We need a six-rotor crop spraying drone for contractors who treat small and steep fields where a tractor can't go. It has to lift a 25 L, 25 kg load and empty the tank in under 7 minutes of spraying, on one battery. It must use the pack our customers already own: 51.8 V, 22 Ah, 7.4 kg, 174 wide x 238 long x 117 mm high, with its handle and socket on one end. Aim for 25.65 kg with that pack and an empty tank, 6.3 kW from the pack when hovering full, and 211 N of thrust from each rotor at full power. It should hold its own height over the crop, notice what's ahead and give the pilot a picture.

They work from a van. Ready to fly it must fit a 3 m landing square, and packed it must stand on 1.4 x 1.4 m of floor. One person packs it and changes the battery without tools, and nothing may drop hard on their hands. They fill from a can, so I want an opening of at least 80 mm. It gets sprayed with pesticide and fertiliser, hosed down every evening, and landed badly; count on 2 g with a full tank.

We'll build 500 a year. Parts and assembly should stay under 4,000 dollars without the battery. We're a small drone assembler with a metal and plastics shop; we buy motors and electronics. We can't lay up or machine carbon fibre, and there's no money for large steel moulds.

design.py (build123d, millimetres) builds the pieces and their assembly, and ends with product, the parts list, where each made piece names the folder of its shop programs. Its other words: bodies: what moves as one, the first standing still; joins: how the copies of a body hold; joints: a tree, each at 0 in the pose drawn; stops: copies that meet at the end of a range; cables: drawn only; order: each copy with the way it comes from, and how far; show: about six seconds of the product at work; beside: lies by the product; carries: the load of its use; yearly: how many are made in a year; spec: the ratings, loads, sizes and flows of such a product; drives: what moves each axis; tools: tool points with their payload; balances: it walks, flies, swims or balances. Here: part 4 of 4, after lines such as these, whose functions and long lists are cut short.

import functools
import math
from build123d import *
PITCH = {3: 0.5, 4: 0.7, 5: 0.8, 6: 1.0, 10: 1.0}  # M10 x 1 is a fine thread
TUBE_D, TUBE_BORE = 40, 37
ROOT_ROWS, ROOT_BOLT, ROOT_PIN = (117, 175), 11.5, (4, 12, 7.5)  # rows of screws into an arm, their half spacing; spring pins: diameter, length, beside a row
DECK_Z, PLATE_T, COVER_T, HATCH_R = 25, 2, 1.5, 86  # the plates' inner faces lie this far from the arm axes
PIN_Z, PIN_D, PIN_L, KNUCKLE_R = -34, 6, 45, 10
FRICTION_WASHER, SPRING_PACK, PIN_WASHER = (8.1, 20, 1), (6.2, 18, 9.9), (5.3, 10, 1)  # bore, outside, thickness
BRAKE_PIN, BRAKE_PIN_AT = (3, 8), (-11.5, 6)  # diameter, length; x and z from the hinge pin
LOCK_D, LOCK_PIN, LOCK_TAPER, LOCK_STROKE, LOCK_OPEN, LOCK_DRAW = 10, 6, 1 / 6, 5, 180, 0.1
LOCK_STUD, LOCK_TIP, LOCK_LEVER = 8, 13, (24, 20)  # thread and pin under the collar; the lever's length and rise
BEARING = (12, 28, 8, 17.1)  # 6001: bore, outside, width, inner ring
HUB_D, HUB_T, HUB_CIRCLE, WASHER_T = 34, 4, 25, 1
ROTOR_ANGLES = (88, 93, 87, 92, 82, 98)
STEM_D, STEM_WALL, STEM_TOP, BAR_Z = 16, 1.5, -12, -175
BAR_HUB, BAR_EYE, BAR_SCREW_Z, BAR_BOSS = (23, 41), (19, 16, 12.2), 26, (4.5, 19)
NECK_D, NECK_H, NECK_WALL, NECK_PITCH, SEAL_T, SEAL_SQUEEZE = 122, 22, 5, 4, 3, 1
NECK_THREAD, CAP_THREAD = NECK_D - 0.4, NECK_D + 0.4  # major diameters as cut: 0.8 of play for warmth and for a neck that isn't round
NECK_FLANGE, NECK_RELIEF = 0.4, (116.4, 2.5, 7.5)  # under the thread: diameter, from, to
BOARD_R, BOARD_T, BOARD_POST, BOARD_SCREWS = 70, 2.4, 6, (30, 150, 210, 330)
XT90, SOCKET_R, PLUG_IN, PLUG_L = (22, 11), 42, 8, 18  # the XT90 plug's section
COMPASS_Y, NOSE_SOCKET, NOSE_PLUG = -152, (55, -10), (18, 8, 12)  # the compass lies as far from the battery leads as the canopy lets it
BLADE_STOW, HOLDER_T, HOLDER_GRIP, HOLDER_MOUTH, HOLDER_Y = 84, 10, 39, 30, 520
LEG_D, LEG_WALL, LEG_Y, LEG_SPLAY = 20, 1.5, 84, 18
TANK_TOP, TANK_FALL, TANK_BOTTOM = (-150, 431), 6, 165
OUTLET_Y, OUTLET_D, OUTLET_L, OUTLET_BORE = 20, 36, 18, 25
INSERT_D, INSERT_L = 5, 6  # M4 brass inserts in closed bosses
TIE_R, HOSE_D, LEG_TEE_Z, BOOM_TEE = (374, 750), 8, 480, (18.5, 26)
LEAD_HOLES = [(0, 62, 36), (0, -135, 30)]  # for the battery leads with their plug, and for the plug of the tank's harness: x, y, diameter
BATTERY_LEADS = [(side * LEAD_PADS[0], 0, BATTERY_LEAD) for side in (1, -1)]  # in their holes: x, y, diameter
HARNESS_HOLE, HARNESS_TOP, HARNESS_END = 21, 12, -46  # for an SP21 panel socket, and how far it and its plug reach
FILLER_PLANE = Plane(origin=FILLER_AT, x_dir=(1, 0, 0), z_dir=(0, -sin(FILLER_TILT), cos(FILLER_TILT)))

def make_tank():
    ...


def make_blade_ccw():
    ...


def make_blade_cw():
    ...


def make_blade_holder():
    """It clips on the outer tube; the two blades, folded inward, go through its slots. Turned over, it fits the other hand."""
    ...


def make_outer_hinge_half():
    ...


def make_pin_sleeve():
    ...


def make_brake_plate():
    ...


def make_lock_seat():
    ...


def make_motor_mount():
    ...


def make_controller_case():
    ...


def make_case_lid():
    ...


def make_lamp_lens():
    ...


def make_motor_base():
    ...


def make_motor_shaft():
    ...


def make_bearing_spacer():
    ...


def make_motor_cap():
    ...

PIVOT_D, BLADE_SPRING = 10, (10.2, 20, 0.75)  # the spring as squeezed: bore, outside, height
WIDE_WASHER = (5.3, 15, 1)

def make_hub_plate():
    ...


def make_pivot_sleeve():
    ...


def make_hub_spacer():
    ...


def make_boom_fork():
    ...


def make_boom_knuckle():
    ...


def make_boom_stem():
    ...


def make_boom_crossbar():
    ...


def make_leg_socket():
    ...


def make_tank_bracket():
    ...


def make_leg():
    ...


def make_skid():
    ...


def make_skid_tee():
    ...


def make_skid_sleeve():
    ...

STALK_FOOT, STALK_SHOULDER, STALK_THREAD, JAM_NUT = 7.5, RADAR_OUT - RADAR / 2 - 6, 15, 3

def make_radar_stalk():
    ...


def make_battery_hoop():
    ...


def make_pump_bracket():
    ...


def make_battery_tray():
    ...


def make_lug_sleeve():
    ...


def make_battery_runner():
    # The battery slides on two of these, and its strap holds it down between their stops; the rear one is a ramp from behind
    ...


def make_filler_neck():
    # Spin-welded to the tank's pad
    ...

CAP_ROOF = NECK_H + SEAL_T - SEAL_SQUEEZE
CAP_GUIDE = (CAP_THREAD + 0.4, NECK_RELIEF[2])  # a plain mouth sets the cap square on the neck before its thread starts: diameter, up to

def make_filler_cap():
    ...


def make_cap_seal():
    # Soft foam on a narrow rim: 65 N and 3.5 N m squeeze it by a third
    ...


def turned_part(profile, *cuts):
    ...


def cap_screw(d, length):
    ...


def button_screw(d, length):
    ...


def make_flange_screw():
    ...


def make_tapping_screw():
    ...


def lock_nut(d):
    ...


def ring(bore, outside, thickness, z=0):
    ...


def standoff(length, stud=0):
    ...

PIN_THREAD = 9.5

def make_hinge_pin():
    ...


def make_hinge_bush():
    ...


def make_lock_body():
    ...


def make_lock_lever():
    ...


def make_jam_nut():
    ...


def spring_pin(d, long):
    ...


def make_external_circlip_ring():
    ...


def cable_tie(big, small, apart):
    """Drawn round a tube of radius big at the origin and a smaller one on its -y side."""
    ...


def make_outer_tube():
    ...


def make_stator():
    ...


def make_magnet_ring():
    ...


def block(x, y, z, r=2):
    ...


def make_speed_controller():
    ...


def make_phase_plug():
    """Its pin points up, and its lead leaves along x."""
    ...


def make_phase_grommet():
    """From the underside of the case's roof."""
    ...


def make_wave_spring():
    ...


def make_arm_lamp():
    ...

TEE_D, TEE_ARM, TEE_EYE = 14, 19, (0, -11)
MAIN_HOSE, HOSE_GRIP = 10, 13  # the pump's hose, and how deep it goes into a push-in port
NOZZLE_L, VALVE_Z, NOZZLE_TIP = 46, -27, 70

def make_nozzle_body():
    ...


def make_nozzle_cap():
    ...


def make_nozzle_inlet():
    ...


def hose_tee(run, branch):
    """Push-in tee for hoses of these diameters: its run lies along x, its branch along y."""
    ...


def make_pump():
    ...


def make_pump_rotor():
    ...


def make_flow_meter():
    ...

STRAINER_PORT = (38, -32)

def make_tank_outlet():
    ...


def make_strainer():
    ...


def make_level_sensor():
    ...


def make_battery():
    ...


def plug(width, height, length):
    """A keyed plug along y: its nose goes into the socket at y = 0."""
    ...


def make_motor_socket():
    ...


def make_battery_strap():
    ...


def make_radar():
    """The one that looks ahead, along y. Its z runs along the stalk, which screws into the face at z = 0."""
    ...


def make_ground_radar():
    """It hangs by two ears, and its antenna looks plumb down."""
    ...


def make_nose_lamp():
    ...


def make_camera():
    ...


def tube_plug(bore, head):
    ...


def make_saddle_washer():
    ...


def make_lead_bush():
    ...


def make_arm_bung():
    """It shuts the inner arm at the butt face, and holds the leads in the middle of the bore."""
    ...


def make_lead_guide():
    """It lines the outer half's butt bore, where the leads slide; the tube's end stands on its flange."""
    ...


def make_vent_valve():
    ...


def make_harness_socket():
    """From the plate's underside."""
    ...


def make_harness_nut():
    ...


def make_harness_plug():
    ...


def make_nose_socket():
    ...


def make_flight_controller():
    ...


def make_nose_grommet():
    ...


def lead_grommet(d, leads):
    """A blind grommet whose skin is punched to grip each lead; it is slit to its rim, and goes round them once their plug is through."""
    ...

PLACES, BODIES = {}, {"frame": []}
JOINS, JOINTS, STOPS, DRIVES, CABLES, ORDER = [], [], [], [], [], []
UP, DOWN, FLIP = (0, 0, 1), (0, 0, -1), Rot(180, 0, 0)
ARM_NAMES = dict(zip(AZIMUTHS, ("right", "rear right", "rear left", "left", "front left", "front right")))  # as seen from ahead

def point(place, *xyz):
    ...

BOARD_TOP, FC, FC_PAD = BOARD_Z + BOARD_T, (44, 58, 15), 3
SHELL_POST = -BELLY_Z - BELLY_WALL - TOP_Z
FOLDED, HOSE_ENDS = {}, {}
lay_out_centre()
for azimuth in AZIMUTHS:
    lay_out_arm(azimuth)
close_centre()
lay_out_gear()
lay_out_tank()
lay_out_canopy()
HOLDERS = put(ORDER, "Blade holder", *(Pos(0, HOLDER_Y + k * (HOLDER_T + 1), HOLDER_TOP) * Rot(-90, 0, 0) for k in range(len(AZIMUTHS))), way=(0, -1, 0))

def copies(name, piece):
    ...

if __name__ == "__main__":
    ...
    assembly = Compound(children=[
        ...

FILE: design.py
        *copies("Outer hinge half", make_outer_hinge_half()),  # Outer hinge half
        *copies("Pin sleeve", make_pin_sleeve()),  # Pin sleeve
        *copies("Brake plate", make_brake_plate()),  # Brake plate
        *copies("Lock seat", make_lock_seat()),  # Lock seat
        *copies("Motor mount", make_motor_mount()),  # Motor mount
        *copies("Case lid", make_case_lid()),  # Case lid
        *copies("Controller case", make_controller_case()),  # Controller case
        *copies("Lamp lens", make_lamp_lens()),  # Lamp lens
        *copies("Motor base", make_motor_base()),  # Motor base
        *copies("Motor shaft", make_motor_shaft()),  # Motor shaft
        *copies("Motor cap", make_motor_cap()),  # Motor cap
        *copies("Bearing spacer", make_bearing_spacer()),  # Bearing spacer
        *copies("Pivot sleeve", make_pivot_sleeve()),  # Pivot sleeve
        *copies("Hub plate", make_hub_plate()),  # Hub plate
        *copies("Hub spacer", make_hub_spacer()),  # Hub spacer
        *copies("Blade holder", make_blade_holder()),  # Blade holder
        *copies("Boom fork", make_boom_fork()),  # Boom fork
        *copies("Boom knuckle", make_boom_knuckle()),  # Boom knuckle
        *copies("Boom stem", make_boom_stem()),  # Boom stem
        *copies("Boom crossbar", make_boom_crossbar()),  # Boom crossbar
        *copies("Leg socket", make_leg_socket()),  # Leg socket
        *copies("Leg", make_leg()),  # Leg
        *copies("Tank bracket", make_tank_bracket()),  # Tank bracket
        *copies("Skid", make_skid()),  # Skid
        *copies("Skid tee", make_skid_tee()),  # Skid tee
        *copies("Skid sleeve", make_skid_sleeve()),  # Skid sleeve
        *copies("Radar stalk", make_radar_stalk()),  # Radar stalk
        *copies("Tank", make_tank()),  # Tank
        *copies("Lug sleeve", make_lug_sleeve()),  # Lug sleeve
        *copies("Filler neck", make_filler_neck()),  # Filler neck
        *copies("Filler cap", make_filler_cap()),  # Filler cap
        *copies("Cap seal", make_cap_seal()),  # Cap seal
        *copies("Battery tray", make_battery_tray()),  # Battery tray
        *copies("Battery runner", make_battery_runner()),  # Battery runner
        *copies("Battery hoop", make_battery_hoop()),  # Battery hoop
        *copies("Pump bracket", make_pump_bracket()),  # Pump bracket
        *copies("Outer tube", make_outer_tube()),  # Outer tube
        *copies("Blade CCW", make_blade_ccw()),  # Blade CCW
        *copies("Blade CW", make_blade_cw()),  # Blade CW
        *copies("Stator", make_stator()),  # Stator
        *copies("Magnet ring", make_magnet_ring()),  # Magnet ring
        *copies("Bearing outer ring", ring(BEARING[3] + 0.6, *BEARING[1:3])),  # Bearing outer ring
        *copies("Bearing inner ring", ring(BEARING[0], BEARING[3], BEARING[2])),  # Bearing inner ring
        *copies("Wave spring", make_wave_spring()),  # Wave spring
        *copies("Speed controller", make_speed_controller()),  # Speed controller
        *copies("Phase plug", make_phase_plug()),  # Phase plug
        *copies("Phase grommet", make_phase_grommet()),  # Phase grommet
        *copies("Arm lamp", make_arm_lamp()),  # Arm lamp
        *copies("Hinge pin", make_hinge_pin()),  # Hinge pin
        *copies("Hinge bush", make_hinge_bush()),  # Hinge bush
        *copies("Friction washer", ring(*FRICTION_WASHER)),  # Friction washer
        *copies("Spring pack", ring(*SPRING_PACK)),  # Spring pack
        *copies("Spring pin", spring_pin(*ROOT_PIN[:2])),  # Spring pin
        *copies("Brake pin", spring_pin(*BRAKE_PIN)),  # Brake pin
        *copies("Pin washer", ring(*PIN_WASHER)),  # Pin washer
        *copies("Arm bung", make_arm_bung()),  # Arm bung
        *copies("Lead guide", make_lead_guide()),  # Lead guide
        *copies("Lock body", make_lock_body()),  # Lock body
        *copies("Lock lever", make_lock_lever()),  # Lock lever
        *copies("Retaining washer", ring(*WIDE_WASHER)),  # Retaining washer
        *copies("Blade spring", ring(*BLADE_SPRING)),  # Blade spring
        *copies("Blade washer", ring(10.5, 18, WASHER_T)),  # Blade washer
        *copies("Spacer post", standoff(2 * DECK_Z)),  # Spacer post
        *copies("Shell post", standoff(SHELL_POST, 8)),  # Shell post
        *copies("Board post", standoff(BOARD_POST, 8)),  # Board post
        *copies("Battery grommet", lead_grommet(LEAD_HOLES[0][2], BATTERY_LEADS)),  # Battery grommet
        *copies("Harness socket", make_harness_socket()),  # Harness socket
        *copies("Harness nut", make_harness_nut()),  # Harness nut
        *copies("Harness plug", make_harness_plug()),  # Harness plug
        *copies("Nose socket", make_nose_socket()),  # Nose socket
        *copies("Nose plug", plug(*NOSE_PLUG)),  # Nose plug
        *copies("Nose grommet", make_nose_grommet()),  # Nose grommet
        *copies("Motor socket", make_motor_socket()),  # Motor socket
        *copies("Motor plug", plug(*XT90, PLUG_L)),  # Motor plug
        *copies("Flight controller", make_flight_controller()),  # Flight controller
        *copies("Damping pad", block(FC[0] - 4, FC[1] - 4, FC_PAD)),  # Damping pad
        *copies("Satellite receiver", turned_part([(0, 0), (25, 0), (25, 14, 3), (0, 14)])),  # Satellite receiver
        *copies("Radio receiver", block(42, 25, 12)),  # Radio receiver
        *copies("Nose lamp", make_nose_lamp()),  # Nose lamp
        *copies("Camera", make_camera()),  # Camera
        *copies("Radar", make_radar()),  # Radar
        *copies("Ground radar", make_ground_radar()),  # Ground radar
        *copies("Jam nut", make_jam_nut()),  # Jam nut
        *copies("Battery", make_battery()),  # Battery
        *copies("Battery plug", plug(31, 15, 22)),  # Battery plug
        *copies("Battery strap", make_battery_strap()),  # Battery strap
        *copies("Pump", make_pump()),  # Pump
        *copies("Pump rotor", make_pump_rotor()),  # Pump rotor
        *copies("Flow meter", make_flow_meter()),  # Flow meter
        *copies("Level sensor", make_level_sensor()),  # Level sensor
        *copies("Tank outlet", make_tank_outlet()),  # Tank outlet
        *copies("Strainer", make_strainer()),  # Strainer
        *copies("Vent valve", make_vent_valve()),  # Vent valve
        *copies("Pump tee", hose_tee(HOSE_D, MAIN_HOSE)),  # Pump tee
        *copies("Leg tee", hose_tee(HOSE_D, HOSE_D)),  # Leg tee
        *copies("Boom tee", hose_tee(6, HOSE_D)),  # Boom tee
        *copies("Nozzle body", make_nozzle_body()),  # Nozzle body
        *copies("Nozzle cap", make_nozzle_cap()),  # Nozzle cap
        *copies("Nozzle inlet", make_nozzle_inlet()),  # Nozzle inlet
        *copies("Stem plug", tube_plug(STEM_D - 2 * STEM_WALL, STEM_D)),  # Stem plug
        *copies("Circlip", make_external_circlip_ring()),  # Circlip
        *copies("Saddle washer", make_saddle_washer()),  # Saddle washer
        *copies("Lead bush", make_lead_bush()),  # Lead bush
        *copies("Skid plug", tube_plug(LEG_D - 2 * LEG_WALL, LEG_D + 6)),  # Skid plug
        *copies("Arm tie", cable_tie(TUBE_D / 2, HOSE_D / 2, (TUBE_D + HOSE_D) / 2)),  # Arm tie
        *copies("Leg tie", cable_tie(LEG_D / 2, TEE_D / 2, (LEG_D + TEE_D + 0.2) / 2)),  # Leg tie
        *copies("Boom tie", cable_tie(BAR_HUB[0] / 2 - 0.6, TEE_D * 0.49, BOOM_TEE[0])),  # Boom tie
        *copies("Tank insert", ring(4, INSERT_D, INSERT_L, -INSERT_L)),  # Tank insert
        *copies("Flange screw M4x10", make_flange_screw()),  # Flange screw M4x10
        *copies("Tapping screw 2.9x9.5", make_tapping_screw()),  # Tapping screw 2.9x9.5
        *copies("Button screw M3x5", button_screw(3, 5)),  # Button screw M3x5
        *copies("Button screw M3x6", button_screw(3, 6)),  # Button screw M3x6
        *copies("Button screw M3x8", button_screw(3, 8)),  # Button screw M3x8
        *copies("Button screw M3x10", button_screw(3, 10)),  # Button screw M3x10
        *copies("Button screw M3x16", button_screw(3, 16)),  # Button screw M3x16
        *copies("Button screw M3x22", button_screw(3, 22)),  # Button screw M3x22
        *copies("Button screw M4x8", button_screw(4, 8)),  # Button screw M4x8
        *copies("Button screw M4x10", button_screw(4, 10)),  # Button screw M4x10
        *copies("Button screw M4x30", button_screw(4, 30)),  # Button screw M4x30
        *copies("Button screw M4x35", button_screw(4, 35)),  # Button screw M4x35
        *copies("Button screw M5x10", button_screw(5, 10)),  # Button screw M5x10
        *copies("Button screw M5x30", button_screw(5, 30)),  # Button screw M5x30
        *copies("Cap screw M3x30", cap_screw(3, 30)),  # Cap screw M3x30
        *copies("Cap screw M4x8", cap_screw(4, 8)),  # Cap screw M4x8
        *copies("Cap screw M4x12", cap_screw(4, 12)),  # Cap screw M4x12
        *copies("Cap screw M4x16", cap_screw(4, 16)),  # Cap screw M4x16
        *copies("Cap screw M4x35", cap_screw(4, 35)),  # Cap screw M4x35
        *copies("Cap screw M5x40", cap_screw(5, 40)),  # Cap screw M5x40
        *copies("Lock nut M3", lock_nut(3)),  # Lock nut M3
        *copies("Lock nut M4", lock_nut(4)),  # Lock nut M4
        *copies("Lock nut M5", lock_nut(5)),  # Lock nut M5
    ])


def made(name, material, finish, **words):
    return {"folder": name.lower().replace(" ", "_"), "material": material, "finish": finish, **words}


def unit(sold_as, material, finish, grams, **words):
    return {"bought": sold_as, "material": material, "finish": finish, "grams": grams, **words}


def thread(male, d, pitch, start, end):
    return {"male": male, "d": d, "pitch": pitch, "from": start, "to": end}


BLACK, SILVER, CARBON, BLUE, BLADE, MILKY = "#1a1b1e paint", "aluminium", "#2c2e34 plastic", "#1c38c0 paint", "#46506c plastic", "#d4d7de plastic"
ANODISED = "#1a1b1e anodised"
ROTORS = [f"{name} rotor" for name in ARM_NAMES.values()]
STOWED = {**FOLDED, **{f"{name} blade {k}": turn for name in ARM_NAMES.values() for k, turn in ((1, BLADE_STOW), (2, -BLADE_STOW))},
          **{rotor: (90 - angle) * (-1) ** k for k, (rotor, angle) in enumerate(zip(ROTORS, ROTOR_ANGLES))}}
PROPELLER = "blade of a 34 x 11 folding propeller, carbon-filled nylon with a moulded-in steel bush, sold in balanced pairs, for 4500 rpm"
PLUNGER = "short cam-action index plunger M10 x 1, stainless, with a hardened 6 mm pin of 1 : 6 taper, stroke 5, spring 10 to 18 N and rest notch"
PUMP = "diaphragm pump 4 L/min, 0.8 MPa, push-in ports for 10 mm hose, with brushless motor 48 V (61 at most) 35 W and driver"
RADAR_THREAD = [thread(False, 6, PITCH[6], (0, 0, 0), (0, 0, STALK_THREAD - 4))]
FOLDS = [f"{name} fold" for name in ARM_NAMES.values()]

product = {
    "name": "Six-rotor crop spraying drone, 25 L",
    "yearly": 500,
    "pieces": {
        "Bottom plate": made("Bottom plate", "aluminium 6061-T6", ANODISED),
        "Top plate": made("Top plate", "aluminium 6061-T6", ANODISED),
        "Access cover": made("Access cover", "phenolic laminate", CARBON),
        "Root pad": made("Root pad", "aluminium 6061-T6", ANODISED),
        "Leg pillar": made("Leg pillar", "aluminium 6061-T6", ANODISED),
        "Canopy block": made("Canopy block", "aluminium 6061-T6", "aluminium"),
        "Body gasket": made("Body gasket", "foam", "black rubber"),  # closed-cell EPDM foam
        "Power board": made("Power board", "FR4", "black plastic"),
        "Canopy": made("Canopy", "ABS", BLUE),
        "Lower shell": made("Lower shell", "ABS", BLUE),
        "Nose housing": made("Nose housing", "ASA", "black plastic"),
        "Arm grommet": made("Arm grommet", "rubber EPDM", "black rubber"),
        "Inner arm": made("Inner arm", "aluminium 6061-T6", "#2c2e34 anodised"),
        "Inner hinge half": made("Inner hinge half", "aluminium A380", BLACK),
        "Outer hinge half": made("Outer hinge half", "aluminium A380", BLACK),
        "Pin sleeve": made("Pin sleeve", "stainless steel 303", "stainless steel"),
        "Brake plate": made("Brake plate", "stainless steel 420", "stainless steel"),
        "Lock seat": made("Lock seat", "stainless steel 420", "stainless steel"),
        "Motor mount": made("Motor mount", "aluminium 6061-T6", SILVER),
        "Case lid": made("Case lid", "aluminium 5052-H32", SILVER),
        "Controller case": made("Controller case", "aluminium A380", SILVER),  # in silver paint
        "Lamp lens": made("Lamp lens", "PC", "clear"),
        "Motor base": made("Motor base", "aluminium 6061-T6", SILVER),
        "Motor shaft": made("Motor shaft", "stainless steel 303", "stainless steel"),
        "Motor cap": made("Motor cap", "aluminium 6061-T6", SILVER),
        "Bearing spacer": made("Bearing spacer", "stainless steel 303", "stainless steel"),
        "Pivot sleeve": made("Pivot sleeve", "stainless steel 303", "stainless steel"),
        "Hub plate": made("Hub plate", "aluminium 6061-T6", ANODISED),
        "Hub spacer": made("Hub spacer", "aluminium 6061-T6", ANODISED),
        "Blade holder": made("Blade holder", "foam", "#34363c rubber"),
        "Boom fork": made("Boom fork", "aluminium 6061-T6", ANODISED),
        "Boom knuckle": made("Boom knuckle", "aluminium 6061-T6", ANODISED),
        "Boom stem": made("Boom stem", "aluminium 6061-T6", ANODISED),
        "Boom crossbar": made("Boom crossbar", "PA6-GF30", "black plastic"),
        "Leg socket": made("Leg socket", "aluminium A380", BLACK),
        "Leg": made("Leg", "aluminium 6061-T6", ANODISED),
        "Tank bracket": made("Tank bracket", "aluminium A380", BLACK),
        "Skid": made("Skid", "aluminium 6061-T6", ANODISED),
        "Skid tee": made("Skid tee", "PA6-GF30", "black plastic"),
        "Skid sleeve": made("Skid sleeve", "foam", "#34363c rubber"),
        "Radar stalk": made("Radar stalk", "aluminium 6061-T6", SILVER),
        "Tank": made("Tank", "HDPE", MILKY),  # a UV-stabilised grade
        "Lug sleeve": made("Lug sleeve", "stainless steel 304", "stainless steel"),
        "Filler neck": made("Filler neck", "HDPE", MILKY, threads=[thread(True, NECK_THREAD, NECK_PITCH, (0, 0, NECK_H), (0, 0, NECK_RELIEF[2]))]),
        "Filler cap": made("Filler cap", "PP", "black plastic", threads=[thread(False, CAP_THREAD, NECK_PITCH, (0, 0, CAP_GUIDE[1]), (0, 0, CAP_ROOF))]),
        "Cap seal": made("Cap seal", "foam", "black rubber"),  # closed-cell nitrile sponge
        "Battery tray": made("Battery tray", "aluminium 5052-H32", ANODISED),
        "Battery runner": made("Battery runner", "PA6", "black plastic"),
        "Battery hoop": made("Battery hoop", "aluminium 5052-H32", ANODISED),
        "Pump bracket": made("Pump bracket", "aluminium 5052-H32", ANODISED),
        "Outer tube": unit("roll-wrapped carbon fibre tube 40 x 37, its ends ground to 0.05 over an insulating outer ply of glass, cut to 501.5 and drilled", "carbon fibre", CARBON, 138),
        "Blade CCW": unit("anticlockwise " + PROPELLER, "carbon-filled nylon", BLADE, 125),
        "Blade CW": unit("clockwise " + PROPELLER, "carbon-filled nylon", BLADE, 125),
        "Stator": unit("frameless outrunner motor 9616, 110 KV, 14S, 3600 W", "electrical steel and copper", "copper", 400),
        "Magnet ring": unit("frameless outrunner motor 9616, 110 KV, 14S, 3600 W", "steel and neodymium", "blackened steel", 140),
        "Bearing outer ring": {"bought": "BEARING 6001"},
        "Bearing inner ring": {"bought": "BEARING 6001"},
        "Wave spring": unit("wave spring washer for a 28 mm bearing, 22 x 27.5 x 0.3, 40 N", "spring steel", "blackened steel", 0.5, flexible=True),
        "Speed controller": unit("potted field-oriented speed controller 14S, 60 V 120 A, speed limit set to 4500 rpm, PWM input, lamp output, three 5.5 mm motor sockets", "potted board", "black plastic", 95),
        "Phase plug": unit("insulated right-angle bullet plug 5.5 mm, 100 A, colour-coded", "nylon and brass", "black plastic", 2.5),
        "Phase grommet": unit("split blind grommet for a 20 hole, punched for three leads", "rubber EPDM", "black rubber", 1),
        "Arm lamp": unit("LED navigation lamp board 12 V 1 W", "aluminium board", "white plastic", 5),

        "Hinge pin": unit("shoulder screw 6 x 45, M5, ISO 7379, 12.9, zinc flake", "alloy steel", "zinc steel", 13.6, threads=[thread(True, 5, 0.8, (0, 0, -PIN_L), (0, 0, -PIN_L - PIN_THREAD))]),
        "Hinge bush": unit("plain bush 6 x 8 x 20, solid bronze", "bronze", "brass", 3.8),  # sold oversize for an H7 hole, drawn as pressed in
        "Friction washer": unit("clutch friction washer 8.1 x 20 x 1, friction 0.35", "sintered bronze friction lining", "brass", 1.7),
        "Spring pack": unit("twelve disc springs 18 x 6.2 x 0.8, three nested fours in series, free 11.1, 3300 N at 9.9", "spring steel", "blackened steel", 16.9),
        "Pin washer": {"bought": "ISO7089 M5"},  # 300 HV
        "Brake pin": unit("slotted spring pin ISO 8752 3 x 8, stainless", "stainless spring steel", "stainless steel", 0.27),
        "Spring pin": unit("slotted spring pin ISO 8752 4 x 12, stainless", "stainless spring steel", "stainless steel", 0.7),
        "Arm bung": unit("split blind grommet for a 32 hole, punched for three leads", "rubber EPDM", "black rubber", 4),
        "Lead guide": unit("push-fit nylon lead bush for a 32 hole, flange 39.6", "pa66", "black plastic", 2.1),
        "Lock body": unit(PLUNGER, "stainless steel", "blackened steel", 8, threads=[thread(True, LOCK_D, PITCH[LOCK_D], (0, 0, 0), (0, 0, -LOCK_STUD))]),
        "Lock lever": unit(PLUNGER, "stainless steel", "blackened steel", 13),
        "Blade spring": unit("disc spring DIN 2093 C 20, 20 x 10.2 x 0.5, free 1.15, 235 N at 0.75", "spring steel", "blackened steel", 0.9),
        "Retaining washer": unit("large or penny washer ISO7093 M5, 15 x 1, zinc steel", "mild steel", "zinc steel", 1.21),
        "Blade washer": unit("plastic washer M10, 10.5 x 18 x 1, nylon", "pa66", "black plastic", 0.19),
        "Spacer post": unit("aluminium hexagon spacer 50 long, tapped M3 x 8 at each end", "aluminium", "aluminium", 3.3, threads=[thread(False, 3, 0.5, (0, 0, 0), (0, 0, 8)), thread(False, 3, 0.5, (0, 0, 2 * DECK_Z), (0, 0, 2 * DECK_Z - 8))]),
        "Shell post": unit("male-female hexagon standoff M3 x 25 + 8, 5.5 across flats, aluminium", "aluminium", "aluminium", 1.8, threads=[thread(True, 3, 0.5, (0, 0, 0), (0, 0, -8)), thread(False, 3, 0.5, (0, 0, SHELL_POST), (0, 0, SHELL_POST - 8))]),
        "Board post": unit("male-female hexagon standoff M3 x 6 + 8, 5.5 across flats, brass", "brass", "brass", 1.5, threads=[thread(True, 3, 0.5, (0, 0, 0), (0, 0, -8)), thread(False, 3, 0.5, (0, 0, BOARD_POST), (0, 0, BOARD_POST - 4.5))]),
        "Battery grommet": unit("split blind grommet for a 36 hole in 2 mm plate, punched for two leads", "rubber EPDM", "black rubber", 3),
        "Harness socket": unit("sealed panel socket SP21, 15 poles, 5 A", "nylon and brass", "black plastic", 12, threads=[thread(True, HARNESS_HOLE - 1, 1, (0, 0, HARNESS_TOP), (0, 0, 0))]),
        "Harness nut": unit("nylon lock nut M20 x 1 for a panel socket", "pa66", "black plastic", 1, threads=[thread(False, HARNESS_HOLE - 1, 1, (0, 0, 0), (0, 0, 4))]),
        "Harness plug": unit("sealed keyed cable plug SP21, 15 poles, 5 A", "nylon and brass", "black plastic", 20),
        "Nose socket": unit("keyed socket, 6 poles, 3 A, with adhesive base", "nylon and brass", "black plastic", 2),
        "Nose plug": unit("keyed cable plug, 6 poles, 3 A", "nylon and brass", "black plastic", 2),
        "Nose grommet": unit("rubber grommet for an 8 mm hole, 8 x 5, 1.5 mm panel", "rubber", "black rubber", 0.3),
        "Motor socket": unit("XT90PW board socket, 90 A", "nylon and brass", "#e8b818 plastic", 10),
        "Motor plug": unit("XT90 cable plug, 90 A", "nylon and brass", "#e8b818 plastic", 8),
        "Flight controller": unit("spray flight controller 12 V 3 W with gyroscopes, accelerometers, barometer and a 5 V 1 A outlet", "aluminium case", BLACK, 60),
        "Damping pad": unit("double-sided damping foam pad 40 x 54 x 3", "foam", "dark grey rubber", 2),
        "Satellite receiver": unit("GNSS receiver with compass 5 V 0.5 W", "plastic case", "black plastic", 35),
        "Radio receiver": unit("2.4 GHz control and video receiver 5 V 1 W", "plastic case", "black plastic", 15),
        "Nose lamp": unit("sealed LED spot lamp 22 mm, 12 V 1.5 W", "polycarbonate", "white plastic", 8),
        "Camera": unit("sealed FPV camera 12 V 1 W", "plastic case", "#1c1424 plastic", 8),
        "Radar": unit("sealed 24 GHz obstacle radar 12 V 1.5 W", "plastic case", "black plastic", 85, threads=RADAR_THREAD),
        "Ground radar": unit("sealed 24 GHz height radar 12 V 1.5 W, with two mounting ears", "plastic case", "black plastic", 87),
        "Jam nut": {"bought": "ISO4035 M6"},
        "Battery": unit("lithium polymer smart battery 14S 51.8 V 22 Ah with protection, thermistor, handle and socket", "plastic case", "#b4b6c4 plastic", 7400),
        "Battery plug": unit("anti-spark battery plug 180 A, 450 A peak", "nylon and brass", "black plastic", 30),
        "Battery strap": unit("hook-and-loop battery strap 25 x 800 with a buckle to draw it tight", "webbing", "black fabric", 22, flexible=True),
        "Pump": unit(PUMP, "glass-filled PP", "black plastic", 300),
        "Pump rotor": unit(PUMP, "steel", BLACK, 88),
        "Flow meter": unit("turbine flow meter 0.3 to 6 L/min, 5 V, push-in ports for 10 mm hose", "acetal", "black plastic", 20),
        "Level sensor": unit("capacitive liquid level sensor 5 V", "plastic case", "black plastic", 12),
        "Tank outlet": unit("spin-weld tank outlet M36 x 3", "HDPE", MILKY, 15, threads=[thread(True, OUTLET_D, 3, (0, 0, -OUTLET_L), (0, 0, -2))]),
        "Strainer": unit("bowl strainer 50 mesh, M36 x 3 with its gasket, push-in port for 10 mm hose", "PP and stainless mesh", "black plastic", 32, threads=[thread(False, OUTLET_D, 3, (0, 0, -3), (0, 0, -OUTLET_L))]),
        "Vent valve": unit("umbrella check valve 9.5 mm, opens at 5 mbar", "rubber FKM", "black rubber", 0.2),
        "Pump tee": unit("push-in tee 8-10-8 mm with mounting eye, 1 MPa", "acetal", "#1c2450 plastic", 9),
        "Leg tee": unit("push-in tee 8-8-8 mm with mounting eye, 1 MPa", "acetal", "#1c2450 plastic", 9),
        "Boom tee": unit("push-in tee 6-8-6 mm with mounting eye, 1 MPa", "acetal", "#1c2450 plastic", 9),
        "Nozzle body": unit("anti-drip nozzle with quarter-turn cap and flat fan tip 110-015", "acetal", "black plastic", 28, threads=[thread(False, 8, 1, (0, 0, BAR_EYE[1] - 0.5), (0, 0, BAR_EYE[1] - 10.5))]),
        "Nozzle cap": unit("anti-drip nozzle with quarter-turn cap and flat fan tip 110-015", "acetal", "#12966a plastic", 8),
        "Nozzle inlet": unit("push-in fitting M8 x 1 for 6 mm hose, thread coated with sealant", "acetal", "#3050c0 plastic", 3, threads=[thread(True, 8, 1, (0, 0, 0), (0, 0, -8))]),
        "Stem plug": unit("ribbed tube plug for 16 x 1.5 tube", "LDPE", "black plastic", 1.5),
        "Circlip": unit("shaft circlip DIN 471 16 x 1, groove 15.2 x 1.1", "spring steel", "blackened spring steel", 0.756),
        "Saddle washer": unit("nylon saddle washer M4 for 20 mm tube", "pa66", "black plastic", 0.3),
        "Lead bush": unit("split blind grommet for a 25 hole, punched for four leads", "rubber EPDM", "black rubber", 2),
        "Skid plug": unit("ribbed tube plug for 20 x 1.5 tube", "LDPE", "black plastic", 3),
        "Arm tie": unit("cable tie 4.8 x 200, nylon, 220 N", "pa66", "black plastic", 1.45, flexible=True),
        "Leg tie": unit("cable tie 4.8 x 200, nylon, 220 N", "pa66", "black plastic", 1.45, flexible=True),
        "Boom tie": unit("cable tie 4.8 x 200, nylon, 220 N", "pa66", "black plastic", 1.45, flexible=True),
        "Tank insert": {"bought": "INSERT M4x6"},
        "Flange screw M4x10": unit("flanged button head socket screw M4 x 10, ISO 7380-2, stainless A2", "stainless steel", "stainless steel", 1.6, threads=[thread(True, 4, PITCH[4], (0, 0, 0), (0, 0, -10))]),
        "Tapping screw 2.9x9.5": {"bought": "TAPPING 2.9x9.5"},
        **{name: {"bought": "ISO4762 " + name.split()[-1], "finish": "blackened steel"} for name in PLACES if name.startswith("Cap screw")},  # class 12.9 in black zinc-nickel
        **{name: {"bought": "ISO7380 " + name.split()[-1], "finish": "stainless steel"} for name in PLACES if name.startswith("Button screw")},
        **{name: {"bought": "ISO10511 " + name.split()[-1]} for name in PLACES if name.startswith("Lock nut")},
    },
    "bodies": BODIES,
    "joins": JOINS,  # every screw without a lock nut is set in medium thread locker; glue on the damping pad, gasket and receivers is adhesive tape
    "joints": JOINTS,
    "stops": STOPS,
    "drives": DRIVES,
    "tools": [{"on": "Tank-1", "at": (0, 0, 290), "payload_kg": 25}],
    "balances": True,
    "beside": HOLDERS,
    # Rails
    #   51.8 V (58.8 full), 120 A in hover and 420 A for seconds at full thrust: battery, anti-spark plug (the isolator), two leads of 25 mm2, power board; the battery has its own protection.
    #   12 V, 4 x 0.5 A, from fused converters on the power board: flight controller (0.4 A), from two through a diode each, either of which carries it alone; nose lamps and camera (0.33 A); both radars (0.25 A).
    #   5 V, 0.5 A, from a fused, short-circuit-proof converter of their own: flow meter and level sensor (0.05 A).
    #   5 V, 0.3 A, from the flight controller's outlet, which doesn't leave the canopy: both receivers.
    # Loads
    #   Each motor (38 A in hover, 92 A at peak): its 120 A speed controller, by three leads of 4 mm2 with bullet plugs; no brake or encoder.
    #   Each speed controller (20 A in hover, 70 A at peak): an XT90 socket of the board, by two leads of 6 mm2 in the arm; throttle from the flight controller by a 2.5 mm lead.
    #   Each arm lamp: its speed controller, by a 2 mm lead.
    #   Pump (51.8 V, 0.7 A, fused) and its speed signal: the board, by a 4 mm lead down the front hoop, beside those of the flow meter and the obstacle radar.
    #   Level sensor and height radar: the board, by leads of 2.5 and 3 mm down the tank's left side. These five leads part at one plug under the body.
    #   Receivers: leads from the flight controller. Nose lamps and camera: the flight controller, through a plug on the access cover.
    #   There is no stop button: the handset disarms the speed controllers, and pulling the battery plug cuts every drive.
    "cables": CABLES,
    "order": ORDER,
    "show": [{"move": STOWED, "seconds": 0.8}, {"move": dict.fromkeys(FOLDS, 90), "seconds": 1.2}, {"move": dict.fromkeys(FOLDS, 0), "seconds": 1.2}, {"move": dict.fromkeys(STOWED, 0), "seconds": 0.8},
             {"light": True, "move": {**dict.fromkeys(ROTORS, 1800), "pump": 1440}, "seconds": 3, "steady": True}],
    "carries": [{"on": ["Tank-1"], "newtons": 245}],
    "spec": {"grams": 25650, "volts": 51.8, "watts": 6300,
             "loads": [{"on": "Motor base-1", "newtons": 211, "way": UP}],  # a rotor's full thrust
             "flows": [{"of": "water", "bar": 0, "in": point(FILLER_PLANE.location, 0, 0, 10), "out": (STRAINER_PORT[0] - 2, OUTLET_Y, TANK_BOTTOM + STRAINER_PORT[1]), "bore": 6},
                       # The pump's 4 L/min are 0.5 L/min a tip, at 2.2 bar; the line holds the 8 bar at which the pump stalls
                       {"of": "water", "bar": 8, "in": point(PLACES["Nozzle inlet"][0], 0, 0, 4), "out": point(PLACES["Nozzle cap"][0], 0, 0, 1 - NOZZLE_TIP), "bore": 0.9}]},
}
